**Background**

Road authorities, water boards and grounds contractors mow embankments where a ride-on mower can roll over and a strimmer crew is slow. They need a tracked lawn mower that one person steers by radio from safe ground. The buyer runs the machines daily in season, keeps them for years and pays for every repair.

**Goals**

- Cut a swath 800 mm wide.
- Climb and descend 45 degree banks, and work along 30 degree banks.
- Travel at 2.5 km/h or more.
- Set the cutting height from the handset between 30 and 130 mm, end to end within 10 seconds.
- Work for 2.5 hours before taking on energy, and for 4 minutes at a stretch along a 30 degree bank when the store is nearly empty.
- Let the owner's fitters change wearing parts with hand tools.

**Constraints**

- At most 1,350 mm wide, 1,300 mm long and 750 mm high, to fit the owners' trailers and pass under guard rails.
- At most 300 kg.
- Blade tips no faster than 96.5 m/s, the usual limit for rotary mowers. The blade stops within 3 seconds of being switched off.
- A stop button on the machine, or loss of the radio link, stops travel and blade.
- The cutting chamber is guarded against thrown stones all round.
- The on-board electrical supply is 24 V, to suit the owners' chargers.
- Rain, wet grass, dust, and knocks from stones and stumps are normal.
- 600 machines a year, at a middle price. A low repair bill matters more than the last saving in purchase price.
- The maker is a medium-sized builder of grounds machinery with sheet-metal, machining, welding, painting and assembly shops. It buys castings, forgings, mouldings, pressings, rubber goods, electronics and standard drives from outside suppliers.

The designer's answer:

## What the bank asks of the machine

The mass budget is 230 kg, but my sum of parts comes to about 264 kg, so I size with 264. On a 45 degree climb the pull is 264 × 9.81 × sin 45 = 1,830 N. Grip must then equal the load pressed into the bank, so the tracks need deep lugs.

Along a 30 degree bank, the machine tips about the lower track's centre only if its centre of gravity is above 530 / tan 30 = 918 mm. The whole machine is 656 mm high.

## Where blade, engine and drive go

| Choice | Taken | Alternative | Why it loses |
|---|---|---|---|
| Energy | Petrol engine | Lithium battery | 2.5 h × 6.0 kW at 150 Wh/kg is 100 kg, against a 33 kg engine and 8 kg of fuel |
| Deck | Between the tracks | Ahead of them | 976 mm of track plus 800 mm of blade is 1,776 mm; the limit is 1,300 |
| Engine | On the deck | On the frame | A belt can't follow a blade pulley that moves 100 mm along its axis |
| Lift | Four equal cranks | Hinge at the rear cross member | 100 mm of travel, 425 mm from the hinge, tilts the blade by 14 degrees |
| Travel power | 1.5 kW generator with batteries | Generator for the full 98 A | 2.7 kW at 75% efficiency takes 3.7 of the engine's 6.0 kW from the blade |

The deck's place has a price: the tracks run outside the cut, so a strip 205 mm wide stays uncut beside a wall.

## Tracks that climb

Each track has a brushless 1,000 W gearmotor with a 40:1 reducer. Its 75 rpm on a twelve-tooth sprocket of 60 mm pitch gives 3.2 km/h. The effective radius is 12 × 60 / 2π = 115 mm, so the climb takes 1,830 × 0.115 / 2 = 105 N m a side. The drive gives 115 rated and 200 peak, which leaves little for rolling drag at the rating.

The sprocket overhangs the gearbox face by 100 mm. At peak, 1.75 kN of track pull puts 175 N m on the gearbox's bearings, which the supplier must confirm.

Four wheels carry each track on pairs of sealed 6204 bearings. Their axles are held at both ends, between side plate and track beam. Both idlers slide in slots and are set by screws. There are no springs to wear, but the owner has to check the tension.

## A side frame that resists twist

The track stands outboard of its side plate, so ground load twists the plate's foot. A 2.5 mm channel closes a box 63 mm high against the 4 mm plate. Its torsion constant is about 113,000 mm⁴; the same band of plate alone has 63 × 4³ / 3 = 1,340. Three posts a side carry the twist up into this box, and two 40 mm tubes join the sides.

## Lifting 90 kg without tilting it

Deck, engine, generator and blade weigh about 90 kg. The 170 mm arms need 90 × 9.81 × 0.17 = 150 N m at their worst, when level. The actuators push on 80 mm arms: 150 / 0.080 / 2 = 940 N each, against 2,500 N rated. Self-locking screws hold the height.

The actuators have no position sensors. If one pushes against the other at 3,000 N, the 25 mm cross shaft carries 240 N m, or 78 MPa in shear.

## A blade that gives way and stops

Two knives swing on the ends of an S-shaped bar, so a stone folds a knife back. At 2,200 rpm and 400 mm radius the tip runs at 92.2 m/s. A knife of about 0.24 kg, centred near 330 mm, pulls 0.24 × 230² × 0.33 = 4.2 kN. A bush of quenched and tempered steel carries this in shear through its 18 mm spigot and spares the screw.

The clutch-brake acts when its current is lost: 0.16 kg m² × 230 / 16 N m = 2.3 s. A rubber skirt closes the bowed front, and 41 chains close the rear.

## Fuel on a side slope

The tank holds 11 l. Its outlet lies in a central cell, fed from each half by a tube that crosses almost to the far wall. At 30 degrees the cell keeps 0.26 l above the outlet. At an assumed 2.9 l/h that is 5 minutes, and the cell refills at each turn.

## Making 600 a year

This volume doesn't pay for press tools, so most sheet parts are laser-cut and folded with common bend radii. The 4,800 wheels and 1,200 sprockets do pay for casting patterns; they are parted at the middle with 2 degrees of draft.

| Pieces | Material | Process |
|---|---|---|
| Side plates, side members and posts, track beams, tension lugs | S355 of a folding grade, 2.5 to 8 mm | Laser, brake, weld, powder coat |
| Front ribs | S355 flat bar, 10 × 6 mm | Saw, round the edges, weld, powder coat |
| Cranks, deck, pedestal, brackets | S235, mostly 3 to 8 mm | Laser, brake, weld, powder coat |
| Hood | S235, 2 mm | Laser, rolls, brake |
| Cross members, tie bars | S235 square tube | Saw, drill |
| Rear panel, vent meshes | DC01, 1.2 and 0.8 mm | Turret punch, then brake or rolls |
| Tank | DC01, 1.2 mm | Laser, brake, seam weld |
| Wheels, sprockets | Ductile iron | Sand casting, machining |
| Axles, pins | C45 | Turning |
| Hubs, pulleys, bosses | S235 | Turning; keyways broached |
| Blade bar | S355, 8 mm | Laser, ream, balance |
| Knives, knife bushes | 42CrMo4 | Laser, harden, grind; turning |
| Skirt | Natural rubber, 4 mm | Cut from sheet |
| Main board | FR4 | Etched and populated |

Engine, clutch-brake, generator, gearmotors, tracks, actuators, batteries, drivers, radio, bearings and fasteners are bought.

## Wiring across a moving deck

Motor leads follow the side rails through grommets into the rear box. Engine leads are clamped on pedestal and frame, with a slack loop between; the fuel hose has its own loop. The stop button and radio fail-safe drop the contactor, clutch and fuel solenoid, and spring brakes hold the tracks.

## Building and repairing it

The welded frame gets its tank, cranks, wheels, gearmotors and tracks. The power unit is built on its pedestal and bolted to the deck, which is then raised from below and pinned to the cranks. Actuators, controls, batteries, rear panel and hood follow. The hood rests on four pegs while its ten bolts are out.

Each knife is held by one screw. For a new belt, the fitter takes off the guards, blade bar and clutch reaction bolt, slides the generator in, and passes the belt down the 16 mm gap round the clutch. The clutch's lead crosses the belt's way and has no plug near by, so its end must first be drawn out of the rear box.

## Check against the brief

| Target | Verdict |
|---|---|
| 800 mm cut | Met: 2 × 400 = 800 mm across the knife tips |
| 45 degree climb and descent | Missed, for want of margin against rearing. Torque isn't shown: it takes 105 of the rated 115 N m before drag, which is to be measured; if drag takes more than 10 N m a side, the gearmotors need a higher rating. Grip and engine lubrication to be tested. By estimate it rears at 46.3 degrees with the cut at 110 mm and at 45.0 with it at 150, so there is almost no margin: climb with the deck down. The descent is to be tested, as the lowered deck also hangs up to 47 mm further forward. The rear idlers must move back, on longer tracks: how far is to be worked out for setting off uphill with the deck raised. Steering will then take more torque |
| 30 degree bank | Tipping met; grip and engine lubrication to be tested |
| 2.5 km/h | Met on the flat, 3.2; missed on a long 45 degree climb, about 1.8 once the batteries are down |
| 30 to 130 mm within 10 s | Met: 20 to 150 mm in 63 / 8 = 8 s. Below 35 mm the skirt trails |
| 2.5 h; 4 min along a bank | 11 / 2.9 = 3.8 h and 5 min by calculation; consumption to be tested |
| Hand-tool repairs | Met for knives and wheels; tracks are levered on with both idlers drawn in by 35 mm, which is to be tried; met for the belt too, but slowly, because of the clutch's lead; missed for the guard chains, whose rod is welded to the deck. Two bolted rods would slide out, but the outermost chains can slip off their open ends: how to close these and still change the chains is to be worked out |
| 1,350 × 1,300 × 750 mm | Met: 1,210 × 1,184 × 656, with the deck fully down |
| 300 kg | Met by estimate, 264; over my own budget |
| Tip speed 96.5 m/s | 230.4 × 0.4 = 92.2 at 2,200 rpm; the sealed governor's setting and overshoot are to be tested. At 2,300 the tips would run at 96.3, and 4 rpm more would reach the limit. The price is 4% less engine power and generator speed, so the supplier must confirm the generator's 54 A at the lower speed |
| Blade stop in 3 s | 2.3 by calculation; to be tested |
| Stop button, radio loss | Met by the circuit; to be tested |
| Stone guarding; rain, dust and knocks | To be tested |
| 24 V | Met: two 12 V batteries in series |
| Middle price, low repair cost | Not costed; the price and a season's repair bill are to be worked out before release |

Two weak spots remain. The generator gives 54 A of the 98 A that both motors draw at their rating; the batteries cover the rest for some minutes, then a long climb slows to about 3.2 × 54 / 98 = 1.8 km/h. Holding 2.5 there takes a generator of about 98 × 2.5 / 3.2 = 77 A, at the blade's expense; whether the buyer needs that speed on long climbs is still to be asked. And a 900 N side knock on a front idler may reach about 260 MPa at one spot, above S235's yield, so that corner needs a load test. Its side plate, side member, posts, track beam, rib and lugs are of S355, which leaves 355 / 260 = 1.4 against yield, for a little more money.

## It can rear over backwards

Neither the longer tracks, with their rear idlers further back, nor guard chains that a fitter can change are in the model that follows, and the figures above are for the model as it stands. No machine may go out before both are done.

design.py (build123d, millimetres) builds the pieces and their assembly, and ends with product, the parts list, where each made piece names the folder of its shop programs. Its other words: bodies: what moves as one, the first standing still; joins: how the copies of a body hold; joints: a tree, each at 0 in the pose drawn; loops: pins that close a linkage; couples: gears, screws, belts and cables; cables: drawn only; order: each copy with the way it comes from, and how far; show: about six seconds of the product at work; yearly: how many are made in a year; spec: the ratings, loads, sizes and flows of such a product; drives: what moves each axis; tools: tool points with their payload. Part 1 of 4:

FILE: design.py
"""Tracked remote-control slope mower with an 800 mm cut. x is to its left, y to the rear, z up; the blade turns about z."""

from functools import cache
from math import acos, asin, atan2, cos, degrees, hypot, pi, radians, sin, sqrt, tan

from build123d import *


SIDES = (1, -1)  # left, right
CLEAR = {3: 3.4, 4: 4.5, 5: 5.5, 6: 6.6, 8: 9, 10: 11, 12: 13}  # clearance holes
CLINCH_HOLE = {5: 6.4, 6: 8.7}

# Side plates; places on them are (y, z)
HALF, PLATE = 440, 4
INNER = HALF - PLATE
NOSE_Y, NOSE_FOOT, TAIL_Y, TOP = -563, 285, 585, 582
TAIL_CORNER, TAIL_SLOPE, TAIL_FOOT = 473, 40, 310
CROWN, CROWN_R = (-104, -268), 851  # centre and radius of the bowed front edge
RAIL_Y, RAIL_TOP, RAIL_WIDTH, RAIL_LIP, RELIEF = (-150, 400), 578, 30, 25, 3
SILL_Y, SILL = (-471, -215), 325
WINDOW_R, WINDOW_FRONT, WINDOW_STEP = 799, -514, (-291, 450)
EYE_Y, EYE_TOP, EYE_LOW, MULLION = (-36, 298), 534, 484, (116, 150)
TOW_HOLE, TOW_D = (-472, 283), 16
FAN_AT, FAN_SCREWS, FAN_SIZE, FAN_DEPTH = (457, 446), 71.5, 80, 25
FILTER_AT, FILTER_SCREWS, FILTER_SIZE, FILTER_DEPTH = (490, 416), 82.5, 96, 8
SOCKET_AT, SOCKET_SCREWS, SOCKET_D = (465, 546), 40, 24
MEMBER, MEMBER_WALL, VENT_D, MEMBERS_AT = 40, 2, 5, [(-508, 305), (425, 280)]  # cross members
SIDE_MEMBER_T, SIDE_MEMBER_DEPTH, SIDE_MEMBER_FOOT, SIDE_MEMBER_Y = 2.5, 20, 262, (MEMBERS_AT[0][0] - MEMBER / 2, 162)  # its top is the window's sill
SIDE_POST_T, SIDE_POST_DEPTH, SIDE_POST_FOOT, WELD_GAP = 8, 10, 110, 0.15

# Track beams and wheels
TRACK_X, BEAM_X, BEAM_TOP, BEAM_FOOT = 530, 572, 140, 75
BEAM_ENDS, BEAM_TOP_ENDS, BEAM_END_R = (-434, 420), (-368, 385), 28
OPENING_WIDTH, OPENING_LENGTH, FRONT_OPENING, REAR_OPENING = 50, 165, -285, 262
TRACK_DEPTH, WHEEL_D, IDLER_D = 35, 130, 160
WHEELS = [(y, TRACK_DEPTH + d / 2, d) for y, d in ((-375, WHEEL_D), (-125, WHEEL_D), (105, WHEEL_D), (386, IDLER_D))]
SLOT_IN, SLOT_OUT = 35, 10  # an idler's travel from where it stands; drawn in, the two give the slack to lever the track on
LUG_FROM_AXLE, LUG_T, LUG_SIZE, EYE_SPACER, EYE_WIDTH, EYE_BOLT_LENGTH = 92, 8, (29, 34), 8, 12, 130
ADJUSTER_X = BEAM_X + EYE_SPACER + EYE_WIDTH / 2
JACK_X, JACK_LENGTH = HALF + ADJUSTER_X - BEAM_X, 110  # a screw inside the beam sets the inner end of each idler's axle
RIB_Y, GUSSETS_Y, GUSSET_TOP, GUSSET_FOOT, RIB_WIDTH, RIB_BAR, RIB_EDGE = -308, (-73, 205), 304, 42, 6, 10, 2
SIDE_POSTS_Y = (RIB_Y, GUSSETS_Y[0], SIDE_MEMBER_Y[1] - SIDE_POST_T / 2)
RIM_WIDTH, RIM_DEPTH, WEB, HUB_D, HUB_WIDTH, HUB_GRIP, DRAFT = 22, 11, 9, 62, 44, 11, 2
BEARING_BORE, BEARING_D, BEARING_WIDTH, INNER_RING_D, OUTER_RING_BORE = 20, 47, 14, 28.6, 29.2  # 6204
BEARING_GAP, BEARING_SEAT = 7, 46.98
BEARING_HALF = BEARING_GAP / 2 + BEARING_WIDTH
CIRCLIP_T, CIRCLIP_GROOVE_D, CIRCLIP_GROOVE = 1.75, 49.5, 1.85  # DIN 472
AXLE_SHIM, AXLE_COLLAR_D, AXLE_THREAD = 2, 28, 26
AXLE_LENGTH = BEAM_X - PLATE - HALF - AXLE_SHIM
AXLE_SHOULDER = TRACK_X - BEARING_HALF - HALF - AXLE_SHIM
SLEEVE_LENGTH = AXLE_LENGTH - AXLE_SHOULDER - 2 * BEARING_HALF

# Tracks, 150 x 60 x 37, and their drives
TRACK_WIDTH, TRACK_PITCH, TRACK_LINKS, SAG_R = 150, 60, 37, 3700
SPROCKET_AT, TEETH, SPROCKET_R, TOOTH_HEIGHT, SPOKES = (262, 315), 12, 106, 12, 4
SPROCKET_HUB_D, SPROCKET_HUB, SPROCKET_BORE, SPROCKET_KEY = 54, 50, 25, (8, 7, 45)
CORD = TEETH * TRACK_PITCH / (2 * pi) - SPROCKET_R  # the cords' depth under the running face
MOTOR_OFFSET, MOTOR_LEAN, MOTOR_R, MOTOR_LENGTH = 150, 33, 69, 224
GEARBOX_R, GEARBOX_DEPTH, GEARBOX_PCD, GEARBOX_PILOT, GEARBOX_NOSE = 62, 46, 100, 62, 64
DOUBLER_T, DOUBLER_Z = 6, (232, 385)  # takes the sprocket's pull, and joins the side member to the rear cross member
PHASE_GLANDS, HALL_GLAND = (59, 71, 83), 155  # from the mounting face
GEARBOX_X = INNER - DOUBLER_T
SHAFT_SHOULDER = TRACK_X - SPROCKET_HUB / 2 - GEARBOX_X
SHAFT_END = SHAFT_SHOULDER + SPROCKET_HUB - 1

# Hood
HOOD_T, HOOD_R, HOOD_REAR, HOOD_NOSE, HOOD_LIP = 2, 848, -153, -560, 28
HOOD_RIB_T, HOOD_RIB_WIDTH, HOOD_SCREW_R, HOOD_PLAY = 6, 24, 835, 0.8
HOOD_HALF = INNER - HOOD_PLAY
HOOD_SCREWS = [(y, CROWN[1] + sqrt(HOOD_SCREW_R**2 - (y - CROWN[0]) ** 2)) for y in (-187, -345, -494)] + [(-547, 416), (-547, 333)]
PEG_D, PEG_LENGTH, PEG_R, PEGS_Y = 10, 10, 828, (-240, -425)  # stud welded; the hood rests on them while its bolts are out
HOOD_START = asin((CROWN[0] - HOOD_REAR) / HOOD_R)
# Vents: across, and down the hood from its rear edge
MIDDLE_VENTS = [[(-a, s0, 12), (a, s0, 12), (b, s1, 12), (-b, s1, 12)] for a, b, s0, s1 in ((100, 95, 140, 192), (88, 83, 252, 303), (73, 68, 363, 413))]
SIDE_VENTS = [[(347, 12, 5), (343, 96, 10), (175, 184, 10), (175, 127, 10)], [(292, 170, 5), (287, 229, 10), (164, 292, 8), (164, 236, 10)], [(252, 302, 5), (248, 345, 10), (148, 413, 4), (150, 355, 10)]]
MESH_T, MESH_HOLE, MESH_PITCH = 0.8, 4.5, 6.5
MIDDLE_MESH, SIDE_MESH = (-125, 125, 125, 424), (135, 385, 3, 424)
LAMP_X, LAMP_Z, LAMP_D, LAMP_HOLE, LAMP_BOLT_Y = 303, 361, 86, 90, -544
KNOCKOUT_X, KNOCKOUT_D = 183, 66

# Rear box and tank
BOX_T, BOX_FRONT, BOX_REAR, BOX_FLOOR, BOX_TOP, BOX_CORNER, BOX_LIP = 1.5, 403, 580, 300, 577, 471, 32
GROMMET_X, GROMMETS_Z, GROMMET_HOLE, GROMMET_BORE = 415, (540, 504), 30, 26
PANEL_T, PANEL_HALF, PANEL_EDGE, PANEL_SCREW_IN, PANEL_HOLE = 1.2, 435, 8, 19, CLINCH_HOLE[5]
TOP_SCREWS_X, FOOT_SCREWS_X = (-390, -195, 0, 195, 390), (-390, 0, 390)
SEAL_WIDTH, SEAL_T, SEAL_GAP = 20, 3, 2  # sponge strip, squeezed by a third
PANEL_DEPTH = BOX_T + SEAL_GAP + PANEL_T  # of the panel's inner face under the slope: it tucks under the top's lip
AERIAL_AT, AERIAL_STUD = (-215, 100), 12  # across, and down the slope
DRAINS, DRAIN_D = [(s * 300, 555) for s in SIDES], 8
LOUVRE, LOUVRES_X, LOUVRES_Z = (100, 12, 5), (130, 270), (360, 382, 404, 426, 448)
STOP_AT, BUTTONS_AT, BUTTON_HOLE = (-150, 438), [(-150, 368), (-240, 368), (-330, 368)], 22.3
ROCKER_AT, ROCKER_HOLE, METER_AT, METER_HOLE = (-240, 438), (12.9, 19.2), (-330, 438), (45.4, 26.4)
TANK_T, TANK_HALF, TANK_FRONT, TANK_FOOT, TANK_TOP = 1.2, 395, 343, 325, 570
TANK_BOLT_X, TANK_BOLTS_Z, TANK_EAR = 414, (355, 445), 50
NECK_AT, NECK_HOLE, NECK_HEIGHT, NECK_THREAD, NECK_RELIEF, NECK_RELIEF_D = (342, 373), 40, 28, 42, (10, 14), 39
OUTLET_AT, OUTLET_HOLE, OUTLET_D, OUTLET_HEIGHT, TAP_THREAD = (0, 371), 14, 22, 10, 10  # in the middle of the floor
TAP_BARB_Z, BARB_NECK, BARB_NECK_D = -16, (14, 26), 6.6
SUMP_HALF, SUMP_HEIGHT, SUMP_GAP = 80, 160, 4
FEED_D, FEED_WALL, FEED_LENGTH, FEED_AT = 12, 1, 154, (9, 15, 9)  # the sump's two tubes: off the middle in x and y, and over the floor

# Electrics in the box
BATTERY, BATTERY_AT, BATTERY_PLAY, BATTERY_POSTS, POST_HEIGHT, TRAY_LIP = (181, 77, 167), (208, 451), 1.2, (72, 29), 12, 20
POST_TAPPED, FUSE_TAB, FUSE_REACH, FUSE_HEIGHT, FUSE_WAYS = 9, 1.5, 24, 12, 22
BATTERIES_X = [BATTERY_AT[0] - s * (BATTERY[0] + BATTERY_PLAY) / 2 for s in SIDES]
CLAMP_Y, CLAMP_SPAN, CLAMP_T, CLAMP_ROD = 455, 388, 3, 195
CLAMP_RODS_X = [BATTERY_AT[0] - s * CLAMP_SPAN / 2 for s in SIDES]
CONTROL_T, CONTROL_X, CONTROL_Z, CONTROL_GAP = 3, (-395, -5), (322, 546), 5.2
CONTROL_STUDS = [(x, z) for x in (-383, -17) for z in (345, 532)]
CONTROL_FACE = BOX_FRONT + BOX_T + CONTROL_GAP + CONTROL_T
DRIVER_AT, DRIVER_SIZE, DRIVER_SCREWS = (-85, 435), (120, 150, 48), (134, 110)
BOARD_AT, BOARD_SIZE, BOARD_SCREWS, BOARD_HOLE, BOARD_T, STANDOFF = (-270, 470), (150, 100), (140, 90), 3.2, 1.6, 10
PLUGS = {"clutch": (56, 41), "engine": (33, 41), "right lamp": (14, 41), "left lamp": (4, 41), "fan": (-8, 41), "lift": (-30, 41), "driver": (-50, 41),
         "supply": (56, -41), "charge": (41, -41), "coil": (20, -41), "panel": (-10, -41), "receiver": (-50, -41)}
BREAKER_AT, BREAKER_SCREWS = (-366, 440), 104
CONTACTOR_AT, CONTACTOR_SCREWS = (-300, 365), 66
FUSE_BLOCK_AT, FUSE_BLOCK_SIZE, FUSE_BLOCK_SCREWS = (-300, 403), (48, 22, 24), 66
LIFT_DRIVER_AT, LIFT_DRIVER_SIZE, LIFT_DRIVER_SCREWS = (-208, 367), (62, 58, 26), 74
RECEIVER_AT, RECEIVER_SIZE, RECEIVER_SCREWS = (-177, 432), (30, 42, 16), 56
FLANGE_T = 3

# Lift
PIVOTS_Y, PIVOT_Z, PIVOT_D, PIN_D, PIN_PLAY = (-425, -20), 300, 16, 12, 0.08
CRANK_X, CRANK_T, CRANK_HUB_D, CRANK_HUB, CRANK_SPIGOT, BUSH_FLANGE = 395, 8, 36, 34, 30, 2
LIFT_ARM, LIFT_ARM_ANGLE, TIE_ARM, TIE_ARM_ANGLE, CROSS_SHAFT_AT = 170, -10, 80, 86, (-37, 52)
LIFT_PIN = (LIFT_ARM * cos(radians(LIFT_ARM_ANGLE)), LIFT_ARM * sin(radians(LIFT_ARM_ANGLE)))
TIE_PIN = (TIE_ARM * cos(radians(TIE_ARM_ANGLE)), TIE_ARM * sin(radians(TIE_ARM_ANGLE)))
CROSS_SHAFT_D = 25  # solid, so that it bears one actuator pushing against the other
TIE, TIE_WALL, TIE_END = 30, 2.5, 18
TIE_X, TIE_SPAN = CRANK_X - BUSH_FLANGE - TIE / 2, PIVOTS_Y[1] - PIVOTS_Y[0]
SHIM_PACK = 3  # between cranks and frame, and between deck and cranks, for the weldments' widths: rings that a gap doesn't take go under the pin's washer
SIDE_PLAY = SHIM_PACK + 0.2
BOSS_D, BOSS_SPIGOT, BOSS_HOLE, BOSS_LENGTH = 28, 20.8, 21, INNER - CRANK_X - CRANK_T - BUSH_FLANGE - SIDE_PLAY
ROD_EYE, TAIL_EYE, EYE_D, EYE_HOLE, ACTUATOR_EYE_WIDTH, ACTUATOR_MOTOR = (-300, 445), (-15, 445), 10.2, 10.5, 29, 70
SHELF_GAP, SHELF_Y, END_FLOAT = 46, (-18, 20), 0.3

# Deck, engine and blade
CUT_HEIGHT, CUT_RANGE, CUT_D = 110, (20, 150), 800
DECK_T, DECK_TOP, DECK_FOOT, DECK_HALF, DECK_REAR = 3, 205, 100, 420, 490
BOW_Y, BOW_R, BOW_ANGLE, RIM_HEIGHT = 68, 587, 44.5, 30
SKIRT_T, SKIRT_FOOT, SKIRT_FLAPS, SKIRT_BOLTS, SKIRT_BOLT_STEP, SKIRT_BOLT_Z = 4, 75, 8, 18, 5, 190
DECK_RIB_X, DECK_RIB_FRONT, DECK_BRACES_Y, DECK_LUG_T, DECK_LUG_TAB = 380, -325, (-210, 210), 6, 30
BOW_RIB_X, BOW_RIB_REAR, BOW_RIB_DEPTHS, BOW_RIB_FLAT = 150, 75, (20, 40, 6), 40  # deep at the rim, at the front brace and at its end
RIM_ANGLE, RIM_CHAMFER = degrees(asin((DECK_HALF - DECK_T - WELD_GAP) / BOW_R)), 5  # the rim runs from wall to wall
CHAIN_Y, CHAIN_ROD_D, CHAIN_ROD_HALF, CHAINS, CHAIN_PITCH, CHAIN_SLOT = 463, 6, 410, 41, 20, (5, 17)  # from wall to wall; no chain can swing as far as the knives
DECK_LUG_X = CRANK_X - BUSH_FLANGE - SIDE_PLAY - DECK_LUG_T
CHAINS_X, CHAIN_ROD_Z = [(k - (CHAINS - 1) / 2) * CHAIN_PITCH for k in range(CHAINS)], DECK_TOP + CHAIN_ROD_D / 2
PEDESTAL_TOP, PEDESTAL_HALF, PEDESTAL_Y, PEDESTAL_FOOT = 281, 150, (-170, 325), 42
PEDESTAL_BOLTS = [(s * 174, y) for s in SIDES for y in (-140, 75, 295)]
GUARD_T, GUARD_FOOT, GUARD_HOLES = 1.5, 30, [(s * 100, 18) for s in SIDES]
GUARDS_AT = [(PEDESTAL_Y[1] + 1, 1), (PEDESTAL_Y[0] - 1, -1)]  # y, and the way that the foot points
GUARD_BOLTS = [(x, y + way * out) for y, way in GUARDS_AT for x, out in GUARD_HOLES]
CLAMP_SIZE, CLAMP_WAYS, DECK_CLAMP_X, FRAME_CLAMP_AT = (16, 34, 11), 18, 130, (368, 318)  # for the leads between deck and frame
ENGINE_PCD, ENGINE_PILOT, CRANK_D, CRANK_KEY, CRANK_SHOULDER, CRANK_END = 254, 80, 25.4, (6.35, 6.35, 62), 7, 80  # SAE J609 foot and shaft
SCREEN_D, SCREEN_TOP, SHROUD_TOP, OIL_CAP_AT, FUEL_FILTER_AT = 224, 290, 240, (166, 112, 239), (235, 50, 140)
GENERATOR_Y, GENERATOR_EARS, GENERATOR_SHAFT, GENERATOR_KEY, BELT_ADJUST = 237, 78, 17, (5, 5, 18), (20, 25)  # it slides in to take the belt, and out to tension it
BELT_Z, BELT_TOP, BELT_DEPTH, GROOVE_DEPTH, GROOVE_ANGLE = 259, 13, 8, 12, 34  # section A, grooves to ISO 4183
ENGINE_PULLEY_D, ENGINE_PULLEY_WIDTH, GENERATOR_PULLEY_D, GENERATOR_PULLEY_WIDTH = 110, 28, 72, 25
PULLEY_TOP = PEDESTAL_TOP - CRANK_SHOULDER
CLUTCH_D, CLUTCH_HEIGHT, CLUTCH_SEAT, CLUTCH_PILOT, CLUTCH_PCD, CLUTCH_STOP_X, CLUTCH_LEAD_Z = 132, 62, 47, 50, 72, 98, 234
CLUTCH_TOP, CLUTCH_OPENING, CLUTCH_GROMMET = PULLEY_TOP - ENGINE_PULLEY_WIDTH, CLUTCH_D + 32, (8, 12)  # a belt passes between clutch and deck
CLUTCH_BOLTS, CLUTCH_FIELD_R = 4, 58
COVER_T, COVER_HALF, COVER_Y, COVER_DROP, POST_D, POST_LENGTH, POST_THREAD = 1.5, 146, (168, 318), 100, 14, 126, 14
POSTS = [(s * 126, y) for s in SIDES for y in (200, 268)]
KNIFE_T, KNIFE_PIVOT, KNIFE_EDGE, KNIFE_BEVEL, KNIFE_LAND = 6, 290, 32, 25, 0.5
KNIFE_HOLE, KNIFE_SINK, KNIFE_BUSH_D, KNIFE_BUSH_SPIGOT, KNIFE_BUSH_BORE, KNIFE_RECESS = 24.5, 31.5, 24, 18, 10.5, 0.3
KNIFE_SCREW, KNIFE_WASHER = 35, (10.5, 25, 4)
BAR_T, BAR_WIDTH, BAR_PILOT, PILOT_PLAY, CARRIER_BOLTS = 8, 64, 25, 0.03, 95
BLADE_HUB_D, BLADE_HUB_SPIGOT, BLADE_HUB_FLANGE, BLADE_HUB_BORE, BLADE_HUB_DRILL = 50, 42, (88, 10), (36, 35), 25
BLADE_BOLT, BLADE_WASHER = 31.75, (11.5, 32, 5)
BAR_Z = CUT_HEIGHT + KNIFE_T + END_FLOAT
BLADE_HUB_LENGTH = CLUTCH_TOP - CLUTCH_HEIGHT - BAR_Z - BAR_T

# Standard fasteners
HEX = {4: (7, 2.8, 3.2, 5), 5: (8, 3.5, 4.7, 5), 6: (10, 4, 5.2, 7), 8: (13, 5.3, 6.8, 9.2), 10: (16, 6.4, 8.4, 11.4), 11.11: (16, 7, 0, 0), 12: (18, 7.5, 10.8, 14.4)}  # across flats; head, nut, lock nut
WASHER = {6: (6.4, 12, 1.6), 8: (8.4, 16, 1.6), 10: (10.5, 20, 2), 12: (13, 24, 2.5), 16: (17, 30, 3)}
PAN = {3: (5.6, 2.4), 4: (8, 3.1), 5: (9.5, 3.7)}
SUNK_HEAD = 22.4  # ISO 10642 M10
CLINCH = {5: (8.7, 2), 6: (11, 4)}
E_CLIP = {9: (18.5, 1.1), 12: (23, 1.3)}

LOW = (Align.CENTER, Align.CENTER, Align.MIN)
HIGH = (Align.CENTER, Align.CENTER, Align.MAX)
X, Y, Z = Vector(1, 0, 0), Vector(0, 1, 0), Vector(0, 0, 1)


def polar(r, angle, centre=(0, 0)):
    return centre[0] + r * cos(radians(angle)), centre[1] + r * sin(radians(angle))


def square(centre, a, b=None):
    """The four corners of a hole pattern."""
    return [(centre[0] + i * a / 2, centre[1] + k * (b or a) / 2) for i in (-1, 1) for k in (-1, 1)]


def at(x, y, z, way=Z, across=None):
    """A place whose z axis points along way, and whose x axis along across."""
    return Plane((x, y, z), x_dir=across or (Y if abs(Vector(way).X) > 0.99 else X), z_dir=way).location


def outline(corners):
    """A face through corners (x, y), or (x, y, radius) where they are rounded."""
    with BuildSketch() as sketch:
        Polygon(*[c[:2] for c in corners], align=None)
        for x, y, *radius in corners:
            if radius:
                fillet(sketch.vertices().sort_by_distance((x, y, 0))[0], radius[0])
    return sketch.sketch


def span(x0, x1, y0, y1, radius=0):
    """A rectangle between its four sides."""
    return outline([(x, y, radius) if radius else (x, y) for x, y in ((x0, y0), (x1, y0), (x1, y1), (x0, y1))])


def bent(corners, t):
    """The section of a sheet bent at an inner radius of t. One face runs through the corners; the metal lies to its left."""
    points = [Vector(c) for c in corners]
    ways = [(b - a).normalized() for a, b in zip(points, points[1:])]
    near, far = [], []
    for point, before, after in zip(points, ways[:1] + ways, ways + ways[-1:]):
        other = point + Z.cross(before + after) * (t / (1 + before.dot(after)))
        turn = before.cross(after).Z
        radii = [(), ()] if abs(turn) < 1e-9 else [(2 * t,), (t,)] if turn > 0 else [(t,), (2 * t,)]
        near.append((point.X, point.Y, *radii[0]))
        far.append((other.X, other.Y, *radii[1]))
    return outline(near + far[::-1])


def wrapped(circles):
    """The face inside a band laid anticlockwise round circles (x, y, radius); it passes behind those of negative radius."""
    runs = []
    for a, b in zip(circles, circles[1:] + circles[:1]):
        angle = degrees(atan2(b[1] - a[1], b[0] - a[0]) - acos((a[2] - b[2]) / hypot(b[0] - a[0], b[1] - a[1])))
        runs.append((polar(a[2], angle, a), polar(b[2], angle, b)))
    with BuildSketch() as sketch:
        with BuildLine():
            for (start, end), (onward, _) in zip(runs, runs[1:] + runs[:1]):
                Line(start, end)
                TangentArc(end, onward, tangent=Vector(end) - Vector(start))
        make_face()
    return sketch.sketch


def sector(centre, r0, r1, start, end):
    """Part of a ring, between two angles."""
    with BuildSketch() as sketch:
        with BuildLine():
            for r in (r0, r1):
                ThreePointArc(*[polar(r, a, centre) for a in (start, (start + end) / 2, end)])
            for a in (start, end):
                Line(polar(r0, a, centre), polar(r1, a, centre))
        make_face()
    return sketch.sketch


def turned(profile):
    """A solid of revolution about z through corners (radius, z)."""
    with BuildPart() as part:
        with BuildSketch(Plane.XZ):
            add(outline(profile))
        revolve(axis=Axis.Z)
    return part.part


def ring(bore, outside, length, edge=0.5):
    """A chamfered sleeve standing on z = 0."""
    a, b = bore / 2, outside / 2
    return turned([(a + edge, 0), (b - edge, 0), (b, edge), (b, length - edge), (b - edge, length), (a + edge, length), (a, length - edge), (a, edge)])


def holes(places, d):
    """Round holes in the sketch that is open."""
    with Locations(*places):
        Circle(d / 2, mode=Mode.SUBTRACT)


def blank(face, t, *patterns):
    """A flat piece on z = 0, with patterns (places, diameter) of holes."""
    with BuildPart() as part:
        with BuildSketch():
            add(face)
            for places, d in patterns:
                holes(places, d)
        extrude(amount=t)
    return part.part


def keyway_top(bore, key):
    """From the axis to the floor of a hub's keyway, as DIN 6885 has it."""
    return round(bore / 2 + 0.43 * key[1] + 0.3, 1)


def key_floor(bore, key):
    """From the axis to the floor of a shaft's key seat."""
    return round(bore / 2 - 0.57 * key[1], 1)


def keyed(body, bore, key):
    """The body with a keyway toward +x through its bore."""
    with BuildPart() as part:
        add(body)
        with BuildSketch():
            add(span(0, keyway_top(bore, key), -key[0] / 2, key[0] / 2))
        extrude(amount=200, both=True, mode=Mode.SUBTRACT)
    return part.part


def key_seat(bore, key, z):
    """Mills the seat of a round-ended key toward +x in the shaft that is open."""
    with BuildSketch(Plane.YZ.offset(key_floor(bore, key))) as seat:
        with Locations((0, z)):
            SlotOverall(key[2], key[0], rotation=90)
    extrude(seat.sketch, amount=key[1], mode=Mode.SUBTRACT)


# Frame

def bowed(r, y):
    """The height at y of an arc about the hood's centre."""
    return CROWN[1] + sqrt(r**2 - (y - CROWN[0]) ** 2)


def axle_holes():
    """Holes for the rollers and slots for the idlers, in the sketch that is open."""
    holes([w[:2] for w in WHEELS[1:3]], CLEAR[10])
    for (y, z, _), out in ((WHEELS[0], -1), (WHEELS[3], 1)):
        with Locations((y + out * (SLOT_OUT - SLOT_IN) / 2, z)):
            SlotCenterToCenter(SLOT_IN + SLOT_OUT, CLEAR[10], mode=Mode.SUBTRACT)


GEARBOX_BOLTS = [polar(GEARBOX_PCD / 2, MOTOR_LEAN + 45 + 90 * k, SPROCKET_AT) for k in range(4)]
SOCKET_HOLES = [(SOCKET_AT[0] + s * SOCKET_SCREWS / 2, SOCKET_AT[1]) for s in SIDES]
PEGS = [(y, bowed(PEG_R, y)) for y in PEGS_Y]


def side_plate(side):
    """The outer face is x = 0. The plate's foot is the inner wall of the track beam."""
    rail_root = RAIL_TOP - 2 * PLATE - RELIEF
    knee = TOP - (TAIL_Y - TAIL_CORNER) * tan(radians(TAIL_SLOPE))
    toe = BEAM_ENDS[0]
    with BuildSketch() as window:
        with Locations(CROWN):
            Circle(WINDOW_R)
        add(outline([(WINDOW_FRONT, 357), (-484, 344), (SILL_Y[0], SILL), (SILL_Y[1], SILL, 3),
                     (SILL_Y[1], WINDOW_STEP[1], 3), (WINDOW_STEP[0] + 22, WINDOW_STEP[1], 42), (WINDOW_STEP[0] - 6, 530), (WINDOW_FRONT, 530)]), mode=Mode.INTERSECT)
    with BuildSketch() as eyes:
        with BuildLine():
            ThreePointArc((EYE_Y[0], EYE_TOP), (sum(EYE_Y) / 2, EYE_LOW), (EYE_Y[1], EYE_TOP))
            Line((EYE_Y[0], EYE_TOP), (EYE_Y[1], EYE_TOP))
        make_face()
        add(span(*MULLION, EYE_LOW - 1, EYE_TOP + 1), mode=Mode.SUBTRACT)
        fillet(eyes.vertices(), 2.5)
    with BuildPart() as part:
        with BuildSketch(Plane.YZ):
            with Locations(CROWN):
                Circle(CROWN_R)
            add(span(NOSE_Y, HOOD_REAR, 400, TOP + 5), mode=Mode.INTERSECT)
            add(outline([(NOSE_Y, 420), (NOSE_Y, 261, 24), (-460, 258), (-342, 238, 26), (-342, 176, 30), (-380, BEAM_TOP, 20), (toe, BEAM_TOP, 32), (toe, BEAM_FOOT, 32),
                         (430, BEAM_FOOT, 30), (430, 235, 20), (TAIL_Y, TAIL_FOOT, 15), (TAIL_Y, knee, 4), (TAIL_CORNER, TOP, 4), (RAIL_Y[1] + RELIEF, TOP, 2),
                         (RAIL_Y[1] + RELIEF, rail_root), (HOOD_REAR, rail_root), (HOOD_REAR, 420)]))
            add([window.sketch, eyes.sketch], mode=Mode.SUBTRACT)
            axle_holes()
            holes(HOOD_SCREWS, CLEAR[6])
            holes([TOW_HOLE], TOW_D)
            holes([(y, PIVOT_Z) for y in PIVOTS_Y], BOSS_HOLE)
            holes([TAIL_EYE], EYE_HOLE)
            holes([SPROCKET_AT], GEARBOX_PILOT + 1)
            holes(GEARBOX_BOLTS, CLEAR[8])
            if side > 0:
                holes([FILTER_AT], FILTER_SIZE - 14)
                holes([SOCKET_AT], SOCKET_D + 0.5)
                holes(square(FILTER_AT, FILTER_SCREWS) + SOCKET_HOLES, CLEAR[4])
            else:
                holes(square(FAN_AT, FAN_SCREWS), CLEAR[4])
                with Locations(FAN_AT), PolarLocations(0, 12):
                    add(wrapped([(16, 0, 2.1), (34, 0, 4.5)]), mode=Mode.SUBTRACT)
        extrude(amount=-PLATE)
        with BuildSketch(Plane.XZ.offset(-RAIL_Y[1])):
            add(bent([(0, rail_root), (0, RAIL_TOP), (-RAIL_WIDTH, RAIL_TOP), (-RAIL_WIDTH, RAIL_TOP - RAIL_LIP)], PLATE))
        extrude(amount=RAIL_Y[1] - RAIL_Y[0])
        if side < 0:
            mirror(about=Plane.YZ, mode=Mode.REPLACE)
    return part.part


def make_left_side_plate():
    return side_plate(1)


def make_right_side_plate():
    return side_plate(-1)


def track_beam(side):
    """Top and outer wall; x = 0 is the edge that is welded to the side plate."""
    width, wall_top = BEAM_X - HALF, BEAM_TOP - 2 * PLATE - 0.5
    with BuildPart() as part:
        with BuildSketch(Plane.XZ.offset(-BEAM_TOP_ENDS[1])):
            add(bent([(width, wall_top), (width, BEAM_TOP), (0, BEAM_TOP)], PLATE))
        extrude(amount=BEAM_TOP_ENDS[1] - BEAM_TOP_ENDS[0])
        with BuildSketch(Plane.YZ.offset(width)):
            add(span(*BEAM_ENDS, BEAM_FOOT, wall_top, BEAM_END_R))
            axle_holes()
        extrude(amount=-PLATE)
        with BuildSketch(Plane.XY.offset(BEAM_TOP)):
            for y in [w[0] for w in WHEELS[1:3]] + [FRONT_OPENING - OPENING_LENGTH / 2, REAR_OPENING + OPENING_LENGTH / 2]:
                with Locations((TRACK_X - HALF, y)):
                    RectangleRounded(OPENING_WIDTH, OPENING_LENGTH, 20)
        extrude(amount=-PLATE, mode=Mode.SUBTRACT)
        if side < 0:
            mirror(about=Plane.YZ, mode=Mode.REPLACE)
    return part.part


def make_left_track_beam():
    return track_beam(1)


def make_right_track_beam():
    return track_beam(-1)


def make_gusset():
    """Narrow where the track passes."""
    height = GUSSET_TOP - BEAM_TOP
    return blank(outline([(0, 0), (GUSSET_FOOT, 0), (GUSSET_FOOT, 5), (RIB_WIDTH, height - 50, 40), (RIB_WIDTH, height, 4), (0, height)]), PLATE)


def make_front_rib():
    """Round-edged flat bar along z, which the track can't catch on."""
    with BuildPart() as part:
        with BuildSketch():
            RectangleRounded(RIB_WIDTH, RIB_BAR, RIB_EDGE)
        extrude(amount=(GUSSET_TOP - BEAM_TOP) / 2, both=True)
    return part.part


def side_member(side):
    """A channel that makes a torsion box with the side plate, on which x = 0 lies. It runs under the front cross member, and steadies both pivot bosses."""
    depth, (front, rear) = SIDE_MEMBER_DEPTH, SIDE_MEMBER_Y
    with BuildPart() as part:
        with BuildSketch(Plane.XZ.offset(-rear)):
            add(bent([(0, SILL), (-depth, SILL), (-depth, SIDE_MEMBER_FOOT), (0, SIDE_MEMBER_FOOT)], SIDE_MEMBER_T))
        extrude(amount=rear - front)
        with BuildSketch(Plane.YZ):
            add(span(front, front + MEMBER, MEMBERS_AT[0][1] - MEMBER / 2, SILL))
            with Locations(*[(y, PIVOT_Z) for y in PIVOTS_Y]):
                Circle(BOSS_D / 2 + WELD_GAP)
            with Locations(TOW_HOLE):
                Circle(TOW_D / 2)
        extrude(amount=-depth, mode=Mode.SUBTRACT)
        with BuildSketch(Plane.XY.offset(SIDE_MEMBER_FOOT)):
            with Locations(*[(0, y) for y in SIDE_POSTS_Y]):
                Rectangle(2 * (SIDE_POST_DEPTH + WELD_GAP), SIDE_POST_T + 2 * WELD_GAP)
        extrude(amount=SIDE_MEMBER_T, mode=Mode.SUBTRACT)
        if side < 0:
            mirror(about=Plane.YZ, mode=Mode.REPLACE)
    return part.part


def make_left_side_member():
    return side_member(1)


def make_right_side_member():
    return side_member(-1)


def make_side_post():
    """Carries the track beam's twist up the inside of the plate; its head is a bulkhead in the side member. Drawn in (x, z)."""
    head, low, high, r = SIDE_MEMBER_T - SIDE_MEMBER_DEPTH, SIDE_MEMBER_FOOT + SIDE_MEMBER_T, SILL - SIDE_MEMBER_T - WELD_GAP, SIDE_MEMBER_T + 0.5
    return blank(outline([(0, SIDE_POST_FOOT), (0, high), (head, high, r), (head, low, r), (-SIDE_POST_DEPTH, low), (-SIDE_POST_DEPTH, SIDE_POST_FOOT + 40), (-4, SIDE_POST_FOOT)]), SIDE_POST_T)


def make_hood_peg():
    with BuildPart() as part:
        Cylinder(PEG_D / 2, PEG_LENGTH)
    return part.part


def make_tension_lug():
    width, height = LUG_SIZE
    return blank(outline([(0, -height / 2), (width, -height / 2, 14), (width, height / 2, 14), (0, height / 2)]), LUG_T, ([(ADJUSTER_X - BEAM_X, 0)], CLEAR[10]))


def make_eye_spacer():
    return blank(Circle(14), EYE_SPACER, ([(0, 0)], CLEAR[10]))


def make_gearbox_doubler():
    """Drawn in (y, z). Its bore is the gearbox's pilot; its heel runs under the rear cross member. Tapped M5 for a lead clamp."""
    front, (low, high), (y, z) = SIDE_MEMBER_Y[1], DOUBLER_Z, MEMBERS_AT[1]
    shape = outline([(front, SIDE_MEMBER_FOOT), (front + 43, low, 30), (y + 3, low, 15), (y + 3, z - MEMBER / 2), (y - MEMBER / 2, z - MEMBER / 2), (y - MEMBER / 2, BOX_FLOOR - 4),
                     (BOX_FRONT - 3, BOX_FLOOR), (BOX_FRONT - 3, SILL + 5, 10), (SPROCKET_AT[0] + 53, high, 30), (front + 43, high, 30), (front, SILL)])
    return blank(shape, DOUBLER_T, ([SPROCKET_AT], GEARBOX_PILOT + 0.3), (GEARBOX_BOLTS, CLEAR[8]), ([FRAME_CLAMP_AT], 5))


def box_tube(size, wall, length, cross_holes=(), d=0):
    """Square tube along x."""
    with BuildPart() as part:
        with BuildSketch(Plane.YZ):
            RectangleRounded(size, size, 2 * wall)
            RectangleRounded(size - 2 * wall, size - 2 * wall, wall, mode=Mode.SUBTRACT)
        extrude(amount=length / 2, both=True)
        for x in cross_holes:
            with Locations((x, 0, 0)):
                Hole(d / 2)
    return part.part


def make_cross_member():
    """A vent hole lets the weld's gas out."""
    return box_tube(MEMBER, MEMBER_WALL, 2 * INNER, [0], VENT_D)


def spigoted(bore, outside, length, spigot, spigot_length, edge=0.5):
    """A sleeve whose spigot stands on z = 0."""
    a, b, c = bore / 2, outside / 2, spigot / 2
    return turned([(a + edge, 0), (c - edge, 0), (c, edge), (c, spigot_length), (b, spigot_length), (b, length - edge), (b - edge, length), (a + edge, length), (a, length - edge), (a, edge)])


def make_pivot_boss():
    return spigoted(PIVOT_D, BOSS_D, PLATE + BOSS_LENGTH, BOSS_SPIGOT, PLATE)


def make_actuator_boss():
    return ring(EYE_HOLE, 22, INNER - TIE_X - TIE / 2)


def make_actuator_shelf():
    """One above and one below the actuator's tail; the origin is in line with its bolt, at the left side plate."""
    reach = INNER - TIE_X + TIE / 2 + 2 * PLATE
    return blank(outline([(0, SHELF_Y[0]), (0, 75), (-10, 75), (-reach + 16, SHELF_Y[1]), (-reach, SHELF_Y[1], 3), (-reach, SHELF_Y[0], 3)]), PLATE)


def make_actuator_cheek():
    """It stands between the shelves, and takes the inner end of the tail bolt."""
    return blank(span(*SHELF_Y, -SHELF_GAP / 2, SHELF_GAP / 2), PLATE, ([(0, 0)], EYE_HOLE))


# Rear box and tank

def down_slope(distance, depth=0):
    """The place at that distance from the top corner of the box's sloping back, and that deep under it."""
    return polar(depth, -90 - TAIL_SLOPE, polar(distance, -TAIL_SLOPE, (BOX_CORNER, BOX_TOP)))


SLOPE_NORMAL, DOWN_SLOPE = Vector(0, *polar(1, 90 - TAIL_SLOPE)), Vector(0, *polar(1, -TAIL_SLOPE))
TOP_SEATS = [at(x, *down_slope(PANEL_SCREW_IN), SLOPE_NORMAL) for x in TOP_SCREWS_X]
FOOT_SEATS = [at(x, BOX_REAR, BOX_FLOOR + PANEL_SCREW_IN, Y) for x in FOOT_SCREWS_X]
AERIAL = at(AERIAL_AT[0], *down_slope(AERIAL_AT[1], PANEL_DEPTH - PANEL_T), SLOPE_NORMAL)
GROMMETS = [(s * GROMMET_X, z) for s in SIDES for z in GROMMETS_Z]
TANK_BOLTS = [(s * TANK_BOLT_X, z) for s in SIDES for z in TANK_BOLTS_Z]


def make_box_tray():
    """Bulkhead, floor and rear lip."""
    with BuildPart() as part:
        with BuildSketch(Plane.YZ):
            add(bent([(BOX_FRONT, BOX_TOP - 2 * BOX_T), (BOX_FRONT, BOX_FLOOR), (BOX_REAR, BOX_FLOOR), (BOX_REAR, BOX_FLOOR + BOX_LIP)], BOX_T))
        extrude(amount=INNER, both=True)
        for places, d in ((GROMMETS, GROMMET_HOLE), (TANK_BOLTS, CLINCH_HOLE[6]), (CONTROL_STUDS, 6)):
            with Locations(*[at(x, BOX_FRONT, z, -Y) for x, z in places]):
                Hole(d / 2, BOX_T)
        for places, d in (([(x, CLAMP_Y) for x in CLAMP_RODS_X], CLEAR[6]), (DRAINS, DRAIN_D)):
            with Locations(*[(x, y, BOX_FLOOR + BOX_T) for x, y in places]):
                Hole(d / 2, BOX_T)
        with Locations(*FOOT_SEATS):
            Hole(CLINCH_HOLE[5] / 2, BOX_T)
    return part.part


def make_box_top():
    """Its lip lies over the rear panel, and sheds the rain onto it."""
    with BuildPart() as part:
        with BuildSketch(Plane.YZ):
            add(bent([down_slope(BOX_LIP), (BOX_CORNER, BOX_TOP), (BOX_FRONT + BOX_T, BOX_TOP), (BOX_FRONT + BOX_T, BOX_TOP - 18)], BOX_T))
        extrude(amount=INNER, both=True)
        with Locations(*TOP_SEATS):
            Hole(PANEL_HOLE / 2, BOX_T)
    return part.part


def under_panel(gap, foot):
    """Corners (y, z) of a line that lies gap under the rear panel, from its top edge down to foot."""
    rear, (y, z) = BOX_REAR - gap, down_slope(PANEL_EDGE, PANEL_DEPTH + gap)
    return [(y, z), (rear, z - (rear - y) * tan(radians(TAIL_SLOPE))), (rear, foot)]


def side_strip(corners, t):
    with BuildPart() as part:
        with BuildSketch(Plane.YZ):
            add(bent(corners, t))
        extrude(amount=SEAL_WIDTH / 2, both=True)
    return part.part


def make_panel_ledge():
    """Backs a side edge of the rear panel."""
    return side_strip(under_panel(SEAL_GAP, BOX_FLOOR + BOX_LIP)[::-1], BOX_T)


def make_side_seal():
    """Stuck on a ledge, and drawn at its free thickness."""
    return side_strip(under_panel(SEAL_GAP, BOX_FLOOR + BOX_LIP), SEAL_T)


def make_top_seal():
    """Stuck under the top's lip, and drawn at its free thickness."""
    return blank(Rectangle(2 * PANEL_HALF, SEAL_WIDTH), SEAL_T, ([(x, 0) for x in TOP_SCREWS_X], CLEAR[5]))


def louvre_hood():
    """Open toward -y; it rises from z = 0."""
    length, width, height = LOUVRE
    with BuildPart() as part:
        with BuildSketch(Plane.YZ):
            Polygon((-width / 2, -PANEL_T), (width / 2, -PANEL_T), (width / 2, 0), (-width / 2, height), align=None)
        extrude(amount=length / 2, both=True)
        with BuildSketch(Plane.XZ):
            Polygon((-length / 2, -PANEL_T), (length / 2, -PANEL_T), (length / 2, 0), (length / 2 - height, height), (height - length / 2, height), (-length / 2, 0), align=None)
        extrude(amount=width, both=True, mode=Mode.INTERSECT)
    return part.part


def make_rear_panel(louvres=True):
    face = BOX_REAR + PANEL_T
    with BuildPart() as part:
        with BuildSketch(Plane.YZ):
            add(bent(under_panel(0, BOX_FLOOR + 4), PANEL_T))
        extrude(amount=PANEL_HALF, both=True)
        with Locations(*TOP_SEATS, *FOOT_SEATS):
            Hole(PANEL_HOLE / 2, PANEL_DEPTH + 1)
        with Locations(AERIAL):
            Hole(CLEAR[AERIAL_STUD] / 2, PANEL_DEPTH)
        with BuildSketch(Plane.XZ.offset(-face)):
            with Locations(STOP_AT, *BUTTONS_AT):
                Circle(BUTTON_HOLE / 2)
            for place, size in ((ROCKER_AT, ROCKER_HOLE), (METER_AT, METER_HOLE)):
                with Locations(place):
                    Rectangle(*size)
        extrude(amount=PANEL_T, mode=Mode.SUBTRACT)
        for y, mode in ((face, Mode.ADD), (BOX_REAR, Mode.SUBTRACT)) if louvres else ():
            with Locations(*[at(x, y, z, Y, -X) for x in LOUVRES_X for z in LOUVRES_Z]):
                add(louvre_hood(), mode=mode)
    return part.part


TANK_REAR = BOX_FRONT - TANK_T
TANK_FLOOR = TANK_FOOT + TANK_T
OUTLET, FUEL_TAP = at(*OUTLET_AT, TANK_FLOOR, -Z), Pos(*OUTLET_AT, TANK_FOOT - OUTLET_HEIGHT)
FEEDS_AT = [(s * FEED_AT[0], OUTLET_AT[1] - s * FEED_AT[1], TANK_FLOOR + FEED_AT[2]) for s in SIDES]


def make_tank_shell():
    with BuildPart() as part:
        with BuildSketch(Plane.YZ):
            add(bent([(TANK_REAR, TANK_TOP), (TANK_FRONT, TANK_TOP), (TANK_FRONT, TANK_FOOT), (TANK_REAR, TANK_FOOT)], TANK_T))
        extrude(amount=TANK_HALF, both=True)
        for place, d in ((at(*NECK_AT, TANK_TOP), NECK_HOLE), (OUTLET, OUTLET_HOLE)):
            with Locations(place):
                Hole(d / 2 + 0.1, TANK_T)
    return part.part


def make_tank_end():
    depth, height = TANK_REAR - TANK_FRONT - TANK_T, TANK_TOP - TANK_FOOT - 2 * TANK_T
    return blank(outline([(0, 0, TANK_T), (depth, 0), (depth, height), (0, height, TANK_T)]), TANK_T)


def make_tank_back():
    """Its ears take the tank's four bolts."""
    with BuildSketch() as sketch:
        add(span(-TANK_HALF, TANK_HALF, TANK_FOOT, TANK_TOP))
        with Locations(*[(0, z) for z in TANK_BOLTS_Z]):
            RectangleRounded(2 * TANK_BOLT_X + 26, TANK_EAR, 6)
    return blank(sketch.sketch, TANK_T, (TANK_BOLTS, CLEAR[6]))


def make_filler_neck():
    """M42 x 2 for the cap."""
    r, top, root, (collar, thread_end) = NECK_THREAD / 2, NECK_HEIGHT, NECK_RELIEF_D / 2, NECK_RELIEF
    return turned([(17, -3), (NECK_HOLE / 2 - 0.5, -3), (NECK_HOLE / 2, -2.5), (NECK_HOLE / 2, 0), (24, 0), (24, collar), (root, collar), (root, thread_end),
                   (r, thread_end), (r, top - 1.3), (r - 1.3, top), (17.5, top), (17, top - 0.5)])

def make_tank_outlet():
    """A boss for the fuel tap, tapped M10."""
    return spigoted(TAP_THREAD, OUTLET_D, TANK_T + OUTLET_HEIGHT, OUTLET_HOLE, TANK_T, 0.3)


def make_tank_sump():
    """An open-topped cell round the outlet, seam welded to floor and front wall. Each half of the tank feeds it by a tube that ends at the cell's far wall,
    so that on a side slope the mouth of the downhill tube lies high: the cell keeps 0.26 l over the outlet at 30 degrees, five minutes' fuel, and refills at each turn."""
    front, rear = TANK_FRONT + TANK_T, TANK_REAR - SUMP_GAP
    with BuildPart() as part:
        with BuildSketch(Plane.XY.offset(TANK_FLOOR)):
            add(bent([(SUMP_HALF, front), (SUMP_HALF, rear), (-SUMP_HALF, rear), (-SUMP_HALF, front)], TANK_T))
        extrude(amount=SUMP_HEIGHT)
        fillet(part.edges().filter_by(Axis.X).group_by(Axis.Y)[0].group_by(Axis.Z)[0], TANK_T)
        with Locations(*[at(s * SUMP_HALF, y, z, s * X) for s, (_, y, z) in zip(SIDES, FEEDS_AT)]):
            Hole(FEED_D / 2 + 0.1, TANK_T)
    return part.part


def make_sump_tube():
    with BuildPart() as part:
        with BuildSketch(Plane.YZ):
            Circle(FEED_D / 2)
            Circle(FEED_D / 2 - FEED_WALL, mode=Mode.SUBTRACT)
        extrude(amount=FEED_LENGTH / 2, both=True)
    return part.part


def make_fuel_tap():
    """It seats at z = 0; the barb for 6 mm hose points along x, and the lever lies underneath."""
    neck, (foot, barb) = BARB_NECK_D / 2, BARB_NECK
    with BuildPart() as part:
        add(turned([(0, 8), (TAP_THREAD / 2, 8), (TAP_THREAD / 2, 0), (9, 0), (9, -6), (10, -7), (10, -25), (4, -25), (4, -28), (0, -28)]))
        with Locations(at(0, 0, TAP_BARB_Z, X)):
            add(turned([(0, 0), (5.5, 0), (5.5, foot), (neck, foot), (neck, barb), (4, barb), (4, barb + 1), (3, barb + 7), (0, barb + 7)]))
            Cylinder(2, barb + 7, align=LOW, mode=Mode.SUBTRACT)
        with BuildSketch(Plane.XY.offset(-28)):
            add(wrapped([(0, 0, 7), (-24, 0, 4)]))
        extrude(amount=-4)
        with Locations((0, 0, TAP_BARB_Z - 2)):
            Cylinder(2.5, 30, align=LOW, mode=Mode.SUBTRACT)
    return part.part


def make_battery_tray():
    """A lip on each side locates the pair of batteries."""
    a, b = BATTERY[0] + 1.5 * BATTERY_PLAY + BOX_T, BATTERY[1] / 2 + BATTERY_PLAY + BOX_T
    with BuildPart() as part:
        for plane, half, reach in ((Plane.XZ, a, b), (Plane.YZ, b, a)):
            with BuildSketch(plane):
                add(bent([(-half, TRAY_LIP), (-half, 0), (half, 0), (half, TRAY_LIP)], BOX_T))
            extrude(amount=reach - 2 * BOX_T - RELIEF, both=True)
    return part.part


def make_battery_clamp():
    with BuildPart() as part:
        with BuildSketch(Plane.YZ):
            add(bent([(-22, 20), (-22, 0), (12, 0)], CLAMP_T))
        extrude(amount=CLAMP_SPAN / 2 + 10, both=True)
        with Locations(*[(s * CLAMP_SPAN / 2, 0, CLAMP_T) for s in SIDES]):
            Hole(CLEAR[6] / 2)
    return part.part


CONTROL_SCREWS = square(DRIVER_AT, *DRIVER_SCREWS) + [(x, z + s * pitch / 2) for (x, z), pitch in ((BREAKER_AT, BREAKER_SCREWS), (RECEIVER_AT, RECEIVER_SCREWS)) for s in SIDES] + [
    (x + s * pitch / 2, z) for (x, z), pitch in ((CONTACTOR_AT, CONTACTOR_SCREWS), (FUSE_BLOCK_AT, FUSE_BLOCK_SCREWS), (LIFT_DRIVER_AT, LIFT_DRIVER_SCREWS)) for s in SIDES]
BOARD_HOLES = square(BOARD_AT, *BOARD_SCREWS)


def make_control_plate():
    """Tapped M4 for the units, with press-in standoffs for the board; cut away behind board and driver."""
    with BuildSketch() as sketch:
        add(span(*CONTROL_X, *CONTROL_Z, 5))
        for place, size in ((BOARD_AT, (118, 90)), (DRIVER_AT, (100, 170))):
            with Locations(place):
                RectangleRounded(*size, 10, mode=Mode.SUBTRACT)
    return blank(sketch.sketch, CONTROL_T, (CONTROL_STUDS, CLEAR[6]), (CONTROL_SCREWS, 4), (BOARD_HOLES, 4.2))


def make_main_board():
    with BuildPart() as part:
        with BuildSketch():
            Rectangle(*BOARD_SIZE)
            holes(square((0, 0), *BOARD_SCREWS), BOARD_HOLE)
        extrude(amount=BOARD_T)
    return part.part


# Hood

def hood_angle(s):
    """The angle about the hood's centre, from +y, of a place s down from its rear edge."""
    return 90 + degrees(HOOD_START + s / HOOD_R)


def hood_plane(s, r=HOOD_R):
    """Tangent to the hood; its x is across, its y points up the hood."""
    return Plane((0, *polar(r, hood_angle(s), CROWN)), x_dir=X, z_dir=(0, *polar(1, hood_angle(s))))


def hood_section(inset):
    """All that lies inset or more under the hood's skin."""
    with BuildSketch() as sketch:
        with Locations(CROWN):
            Circle(HOOD_R - inset)
        add(span(HOOD_NOSE + inset, 0, NOSE_FOOT + inset, TOP), mode=Mode.INTERSECT)
        fillet(sketch.vertices().group_by(Axis.X)[0], max(2 * HOOD_T - inset, HOOD_T))
    return sketch.sketch


def hood_reach(lip):
    """Trims a section at the hood's rear edge and at its lower lip."""
    return outline([(NOSE_Y, NOSE_FOOT - 1), (HOOD_NOSE + lip, NOSE_FOOT - 1), (HOOD_NOSE + lip, 340), polar(HOOD_R - 60, hood_angle(0), CROWN), polar(HOOD_R + 10, hood_angle(0), CROWN), (NOSE_Y, TOP + 10)])


def make_hood(knockouts=True):
    vents = MIDDLE_VENTS + [[(side * x, s, r) for x, s, r in vent] for side in SIDES for vent in SIDE_VENTS]
    with BuildPart() as part:
        with BuildSketch(Plane.YZ):
            add(hood_section(0))
            add(hood_section(HOOD_T), mode=Mode.SUBTRACT)
            add(hood_reach(HOOD_LIP), mode=Mode.INTERSECT)
        extrude(amount=HOOD_HALF, both=True)
        for vent in vents:
            middle = sum(s for _, s, _ in vent) / len(vent)
            with BuildSketch(hood_plane(middle, HOOD_R + 1)):
                add(outline([(x, middle - s, r) for x, s, r in vent]))
            extrude(amount=-10, mode=Mode.SUBTRACT)
        with Locations(*[at(s * LAMP_X, HOOD_NOSE, LAMP_Z, -Y) for s in SIDES]):
            Hole(LAMP_HOLE / 2, HOOD_T)
        with Locations(*[(s * LAMP_X, LAMP_BOLT_Y, NOSE_FOOT + HOOD_T) for s in SIDES]):
            Hole(CLEAR[6] / 2, HOOD_T)
        if knockouts:  # scribed rings for the inner lamp positions
            with BuildSketch(Plane.XZ.offset(-HOOD_NOSE)):
                with Locations(*[(s * KNOCKOUT_X, LAMP_Z) for s in SIDES]):
                    Circle(KNOCKOUT_D / 2 + 0.15)
                    Circle(KNOCKOUT_D / 2 - 0.15, mode=Mode.SUBTRACT)
            extrude(amount=-0.3, mode=Mode.SUBTRACT)
    return part.part


def make_hood_rib():
    """Stiffens the hood's edge, drops over two pegs, and is tapped M6 for its screws."""
    with BuildSketch() as sketch:
        add(hood_section(HOOD_T))
        add(hood_section(HOOD_T + HOOD_RIB_WIDTH), mode=Mode.SUBTRACT)
        add(span(NOSE_Y, HOOD_REAR - 8, HOOD_SCREWS[-1][1] - 18, TOP), mode=Mode.INTERSECT)
        with Locations(*[(y, z - PEG_D) for y, z in PEGS]):
            SlotCenterToCenter(2 * PEG_D, PEG_D + 0.6, rotation=90, mode=Mode.SUBTRACT)
    return blank(sketch.sketch, HOOD_RIB_T, (HOOD_SCREWS, 6))


def mesh_rows(vents):
    """Rows (s, first x, count) of the perforation that shows through the vents."""
    rows = []
    for vent in vents:
        low, high = min(s for _, s, _ in vent), max(s for _, s, _ in vent)
        for k in range(round(low / MESH_PITCH + 0.5), round(high / MESH_PITCH + 0.5)):
            s = k * MESH_PITCH
            cuts = [a[0] + (b[0] - a[0]) * (s - a[1]) / (b[1] - a[1]) for a, b in zip(vent, vent[1:] + vent[:1]) if min(a[1], b[1]) <= s < max(a[1], b[1])]
            if cuts:
                first, last = round(min(cuts) / MESH_PITCH), round(max(cuts) / MESH_PITCH)
                rows.append((s, first * MESH_PITCH, last - first + 1))
    return rows


def mesh(size, vents, side=1):
    x0, x1, s0, s1 = size
    r = HOOD_R - HOOD_T
    with BuildPart() as part:
        with BuildSketch(Plane.YZ.offset(x0)):
            add(sector(CROWN, r - MESH_T, r, hood_angle(s0), hood_angle(s1)))
        extrude(amount=x1 - x0)
        with Locations(*[hood_plane(s, r).location * Pos(x + k * MESH_PITCH, 0) for s, x, count in mesh_rows(vents) for k in range(count)]):
            Box(MESH_HOLE, MESH_HOLE, 4, mode=Mode.SUBTRACT)
        if side < 0:
            mirror(about=Plane.YZ, mode=Mode.REPLACE)
    return part.part


def make_middle_mesh():
    return mesh(MIDDLE_MESH, MIDDLE_VENTS)


@cache
def make_left_mesh():
    return mesh(SIDE_MESH, SIDE_VENTS)


def make_right_mesh():
    with BuildPart() as part:
        add(make_left_mesh())
        mirror(about=Plane.YZ, mode=Mode.REPLACE)
    return part.part


# Running gear

WHEEL_CORE_D = 35


def wheel_casting(d, stock=0):
    """A dished disc about z, parted at its middle, with stock on the tread and the ends of the hub."""
    slope = tan(radians(DRAFT))
    tread, end, root = d / 2 + stock, HUB_WIDTH / 2 + stock, HUB_D / 2 + 2.3
    half = [(root - slope * (end - WEB / 2), end), (root, WEB / 2, 5), (d / 2 - RIM_DEPTH - 5, WEB / 2, 5), (d / 2 - RIM_DEPTH, RIM_WIDTH / 2, 3), (tread, RIM_WIDTH / 2)]
    crown = [(tread + slope * RIM_WIDTH / 2, 0)] if stock else []
    return turned([(0, end), *half, *crown, *[(c[0], -c[1], *c[2:]) for c in half[::-1]], (0, -end)])


WHEEL_BORE = [(20, -HUB_WIDTH / 2), (20, -BEARING_HALF), (BEARING_SEAT / 2, -BEARING_HALF), (BEARING_SEAT / 2, BEARING_HALF), (CIRCLIP_GROOVE_D / 2, BEARING_HALF),
              (CIRCLIP_GROOVE_D / 2, BEARING_HALF + CIRCLIP_GROOVE), (BEARING_SEAT / 2, BEARING_HALF + CIRCLIP_GROOVE), (BEARING_SEAT / 2, HUB_WIDTH / 2 - 0.7), (BEARING_SEAT / 2 + 0.7, HUB_WIDTH / 2)]
TREAD_EDGE = 1.5


def wheel(d):
    """Both bearings go in from +z, against one shoulder."""
    with BuildPart() as part:
        add(wheel_casting(d))
        chamfer([e for e in part.edges().filter_by(GeomType.CIRCLE) if abs(e.radius - d / 2) < 0.01], TREAD_EDGE)
        r, end = HUB_D / 2, HUB_WIDTH / 2
        with Locations(at(0, 0, 0), at(0, 0, 0, -Z)):
            add(turned([(r - 1, end), (r, end - 1), (r, end - HUB_GRIP), (r + 4, end - HUB_GRIP), (r + 4, end)]), mode=Mode.SUBTRACT)
        add(turned([(0, -HUB_WIDTH / 2), *WHEEL_BORE, (0, HUB_WIDTH / 2)]), mode=Mode.SUBTRACT)
    return part.part


def make_road_wheel():
    return wheel(WHEEL_D)


def make_rear_idler():
    return wheel(IDLER_D)


def drilled_ends(body, length, d, pitch, depth):
    """The body with a blind tapped hole in each end."""
    core, deep = (d - pitch) / 2, depth + 3 * pitch
    hole = turned([(0, 0), (d / 2, 0), (d / 2, -depth), (core, -depth), (core, -deep), (0, -deep - core * tan(radians(20)))])
    with BuildPart() as part:
        add(body)
        with Locations(at(0, 0, length), at(0, 0, 0, -Z)):
            add(hole, mode=Mode.SUBTRACT)
    return part.part


AXLE_SEAT = BEARING_BORE + 0.008  # k5


def make_axle():
    a, b, end = AXLE_COLLAR_D / 2, AXLE_SEAT / 2, AXLE_LENGTH - 0.1  # the sleeve stands proud, so that the bolt clamps the rings
    return drilled_ends(turned([(0, 0), (a - 1, 0), (a, 1), (a, AXLE_SHOULDER), (b, AXLE_SHOULDER), (b, end - 1), (b - 1, end), (0, end)]), end, 10, 1.5, AXLE_THREAD)


def make_axle_sleeve():
    return ring(BEARING_BORE + 0.2, AXLE_COLLAR_D, SLEEVE_LENGTH)


def make_axle_shim():
    """Slipped in once the wheel is in its beam; cut in 1 to 3 mm, and picked to fill the gap within 0.5."""
    return blank(Circle(AXLE_COLLAR_D / 2), AXLE_SHIM, ([(0, 0)], CLEAR[10]))


def make_bearing_spacer():
    return ring(BEARING_BORE + 0.2, AXLE_COLLAR_D, BEARING_GAP)
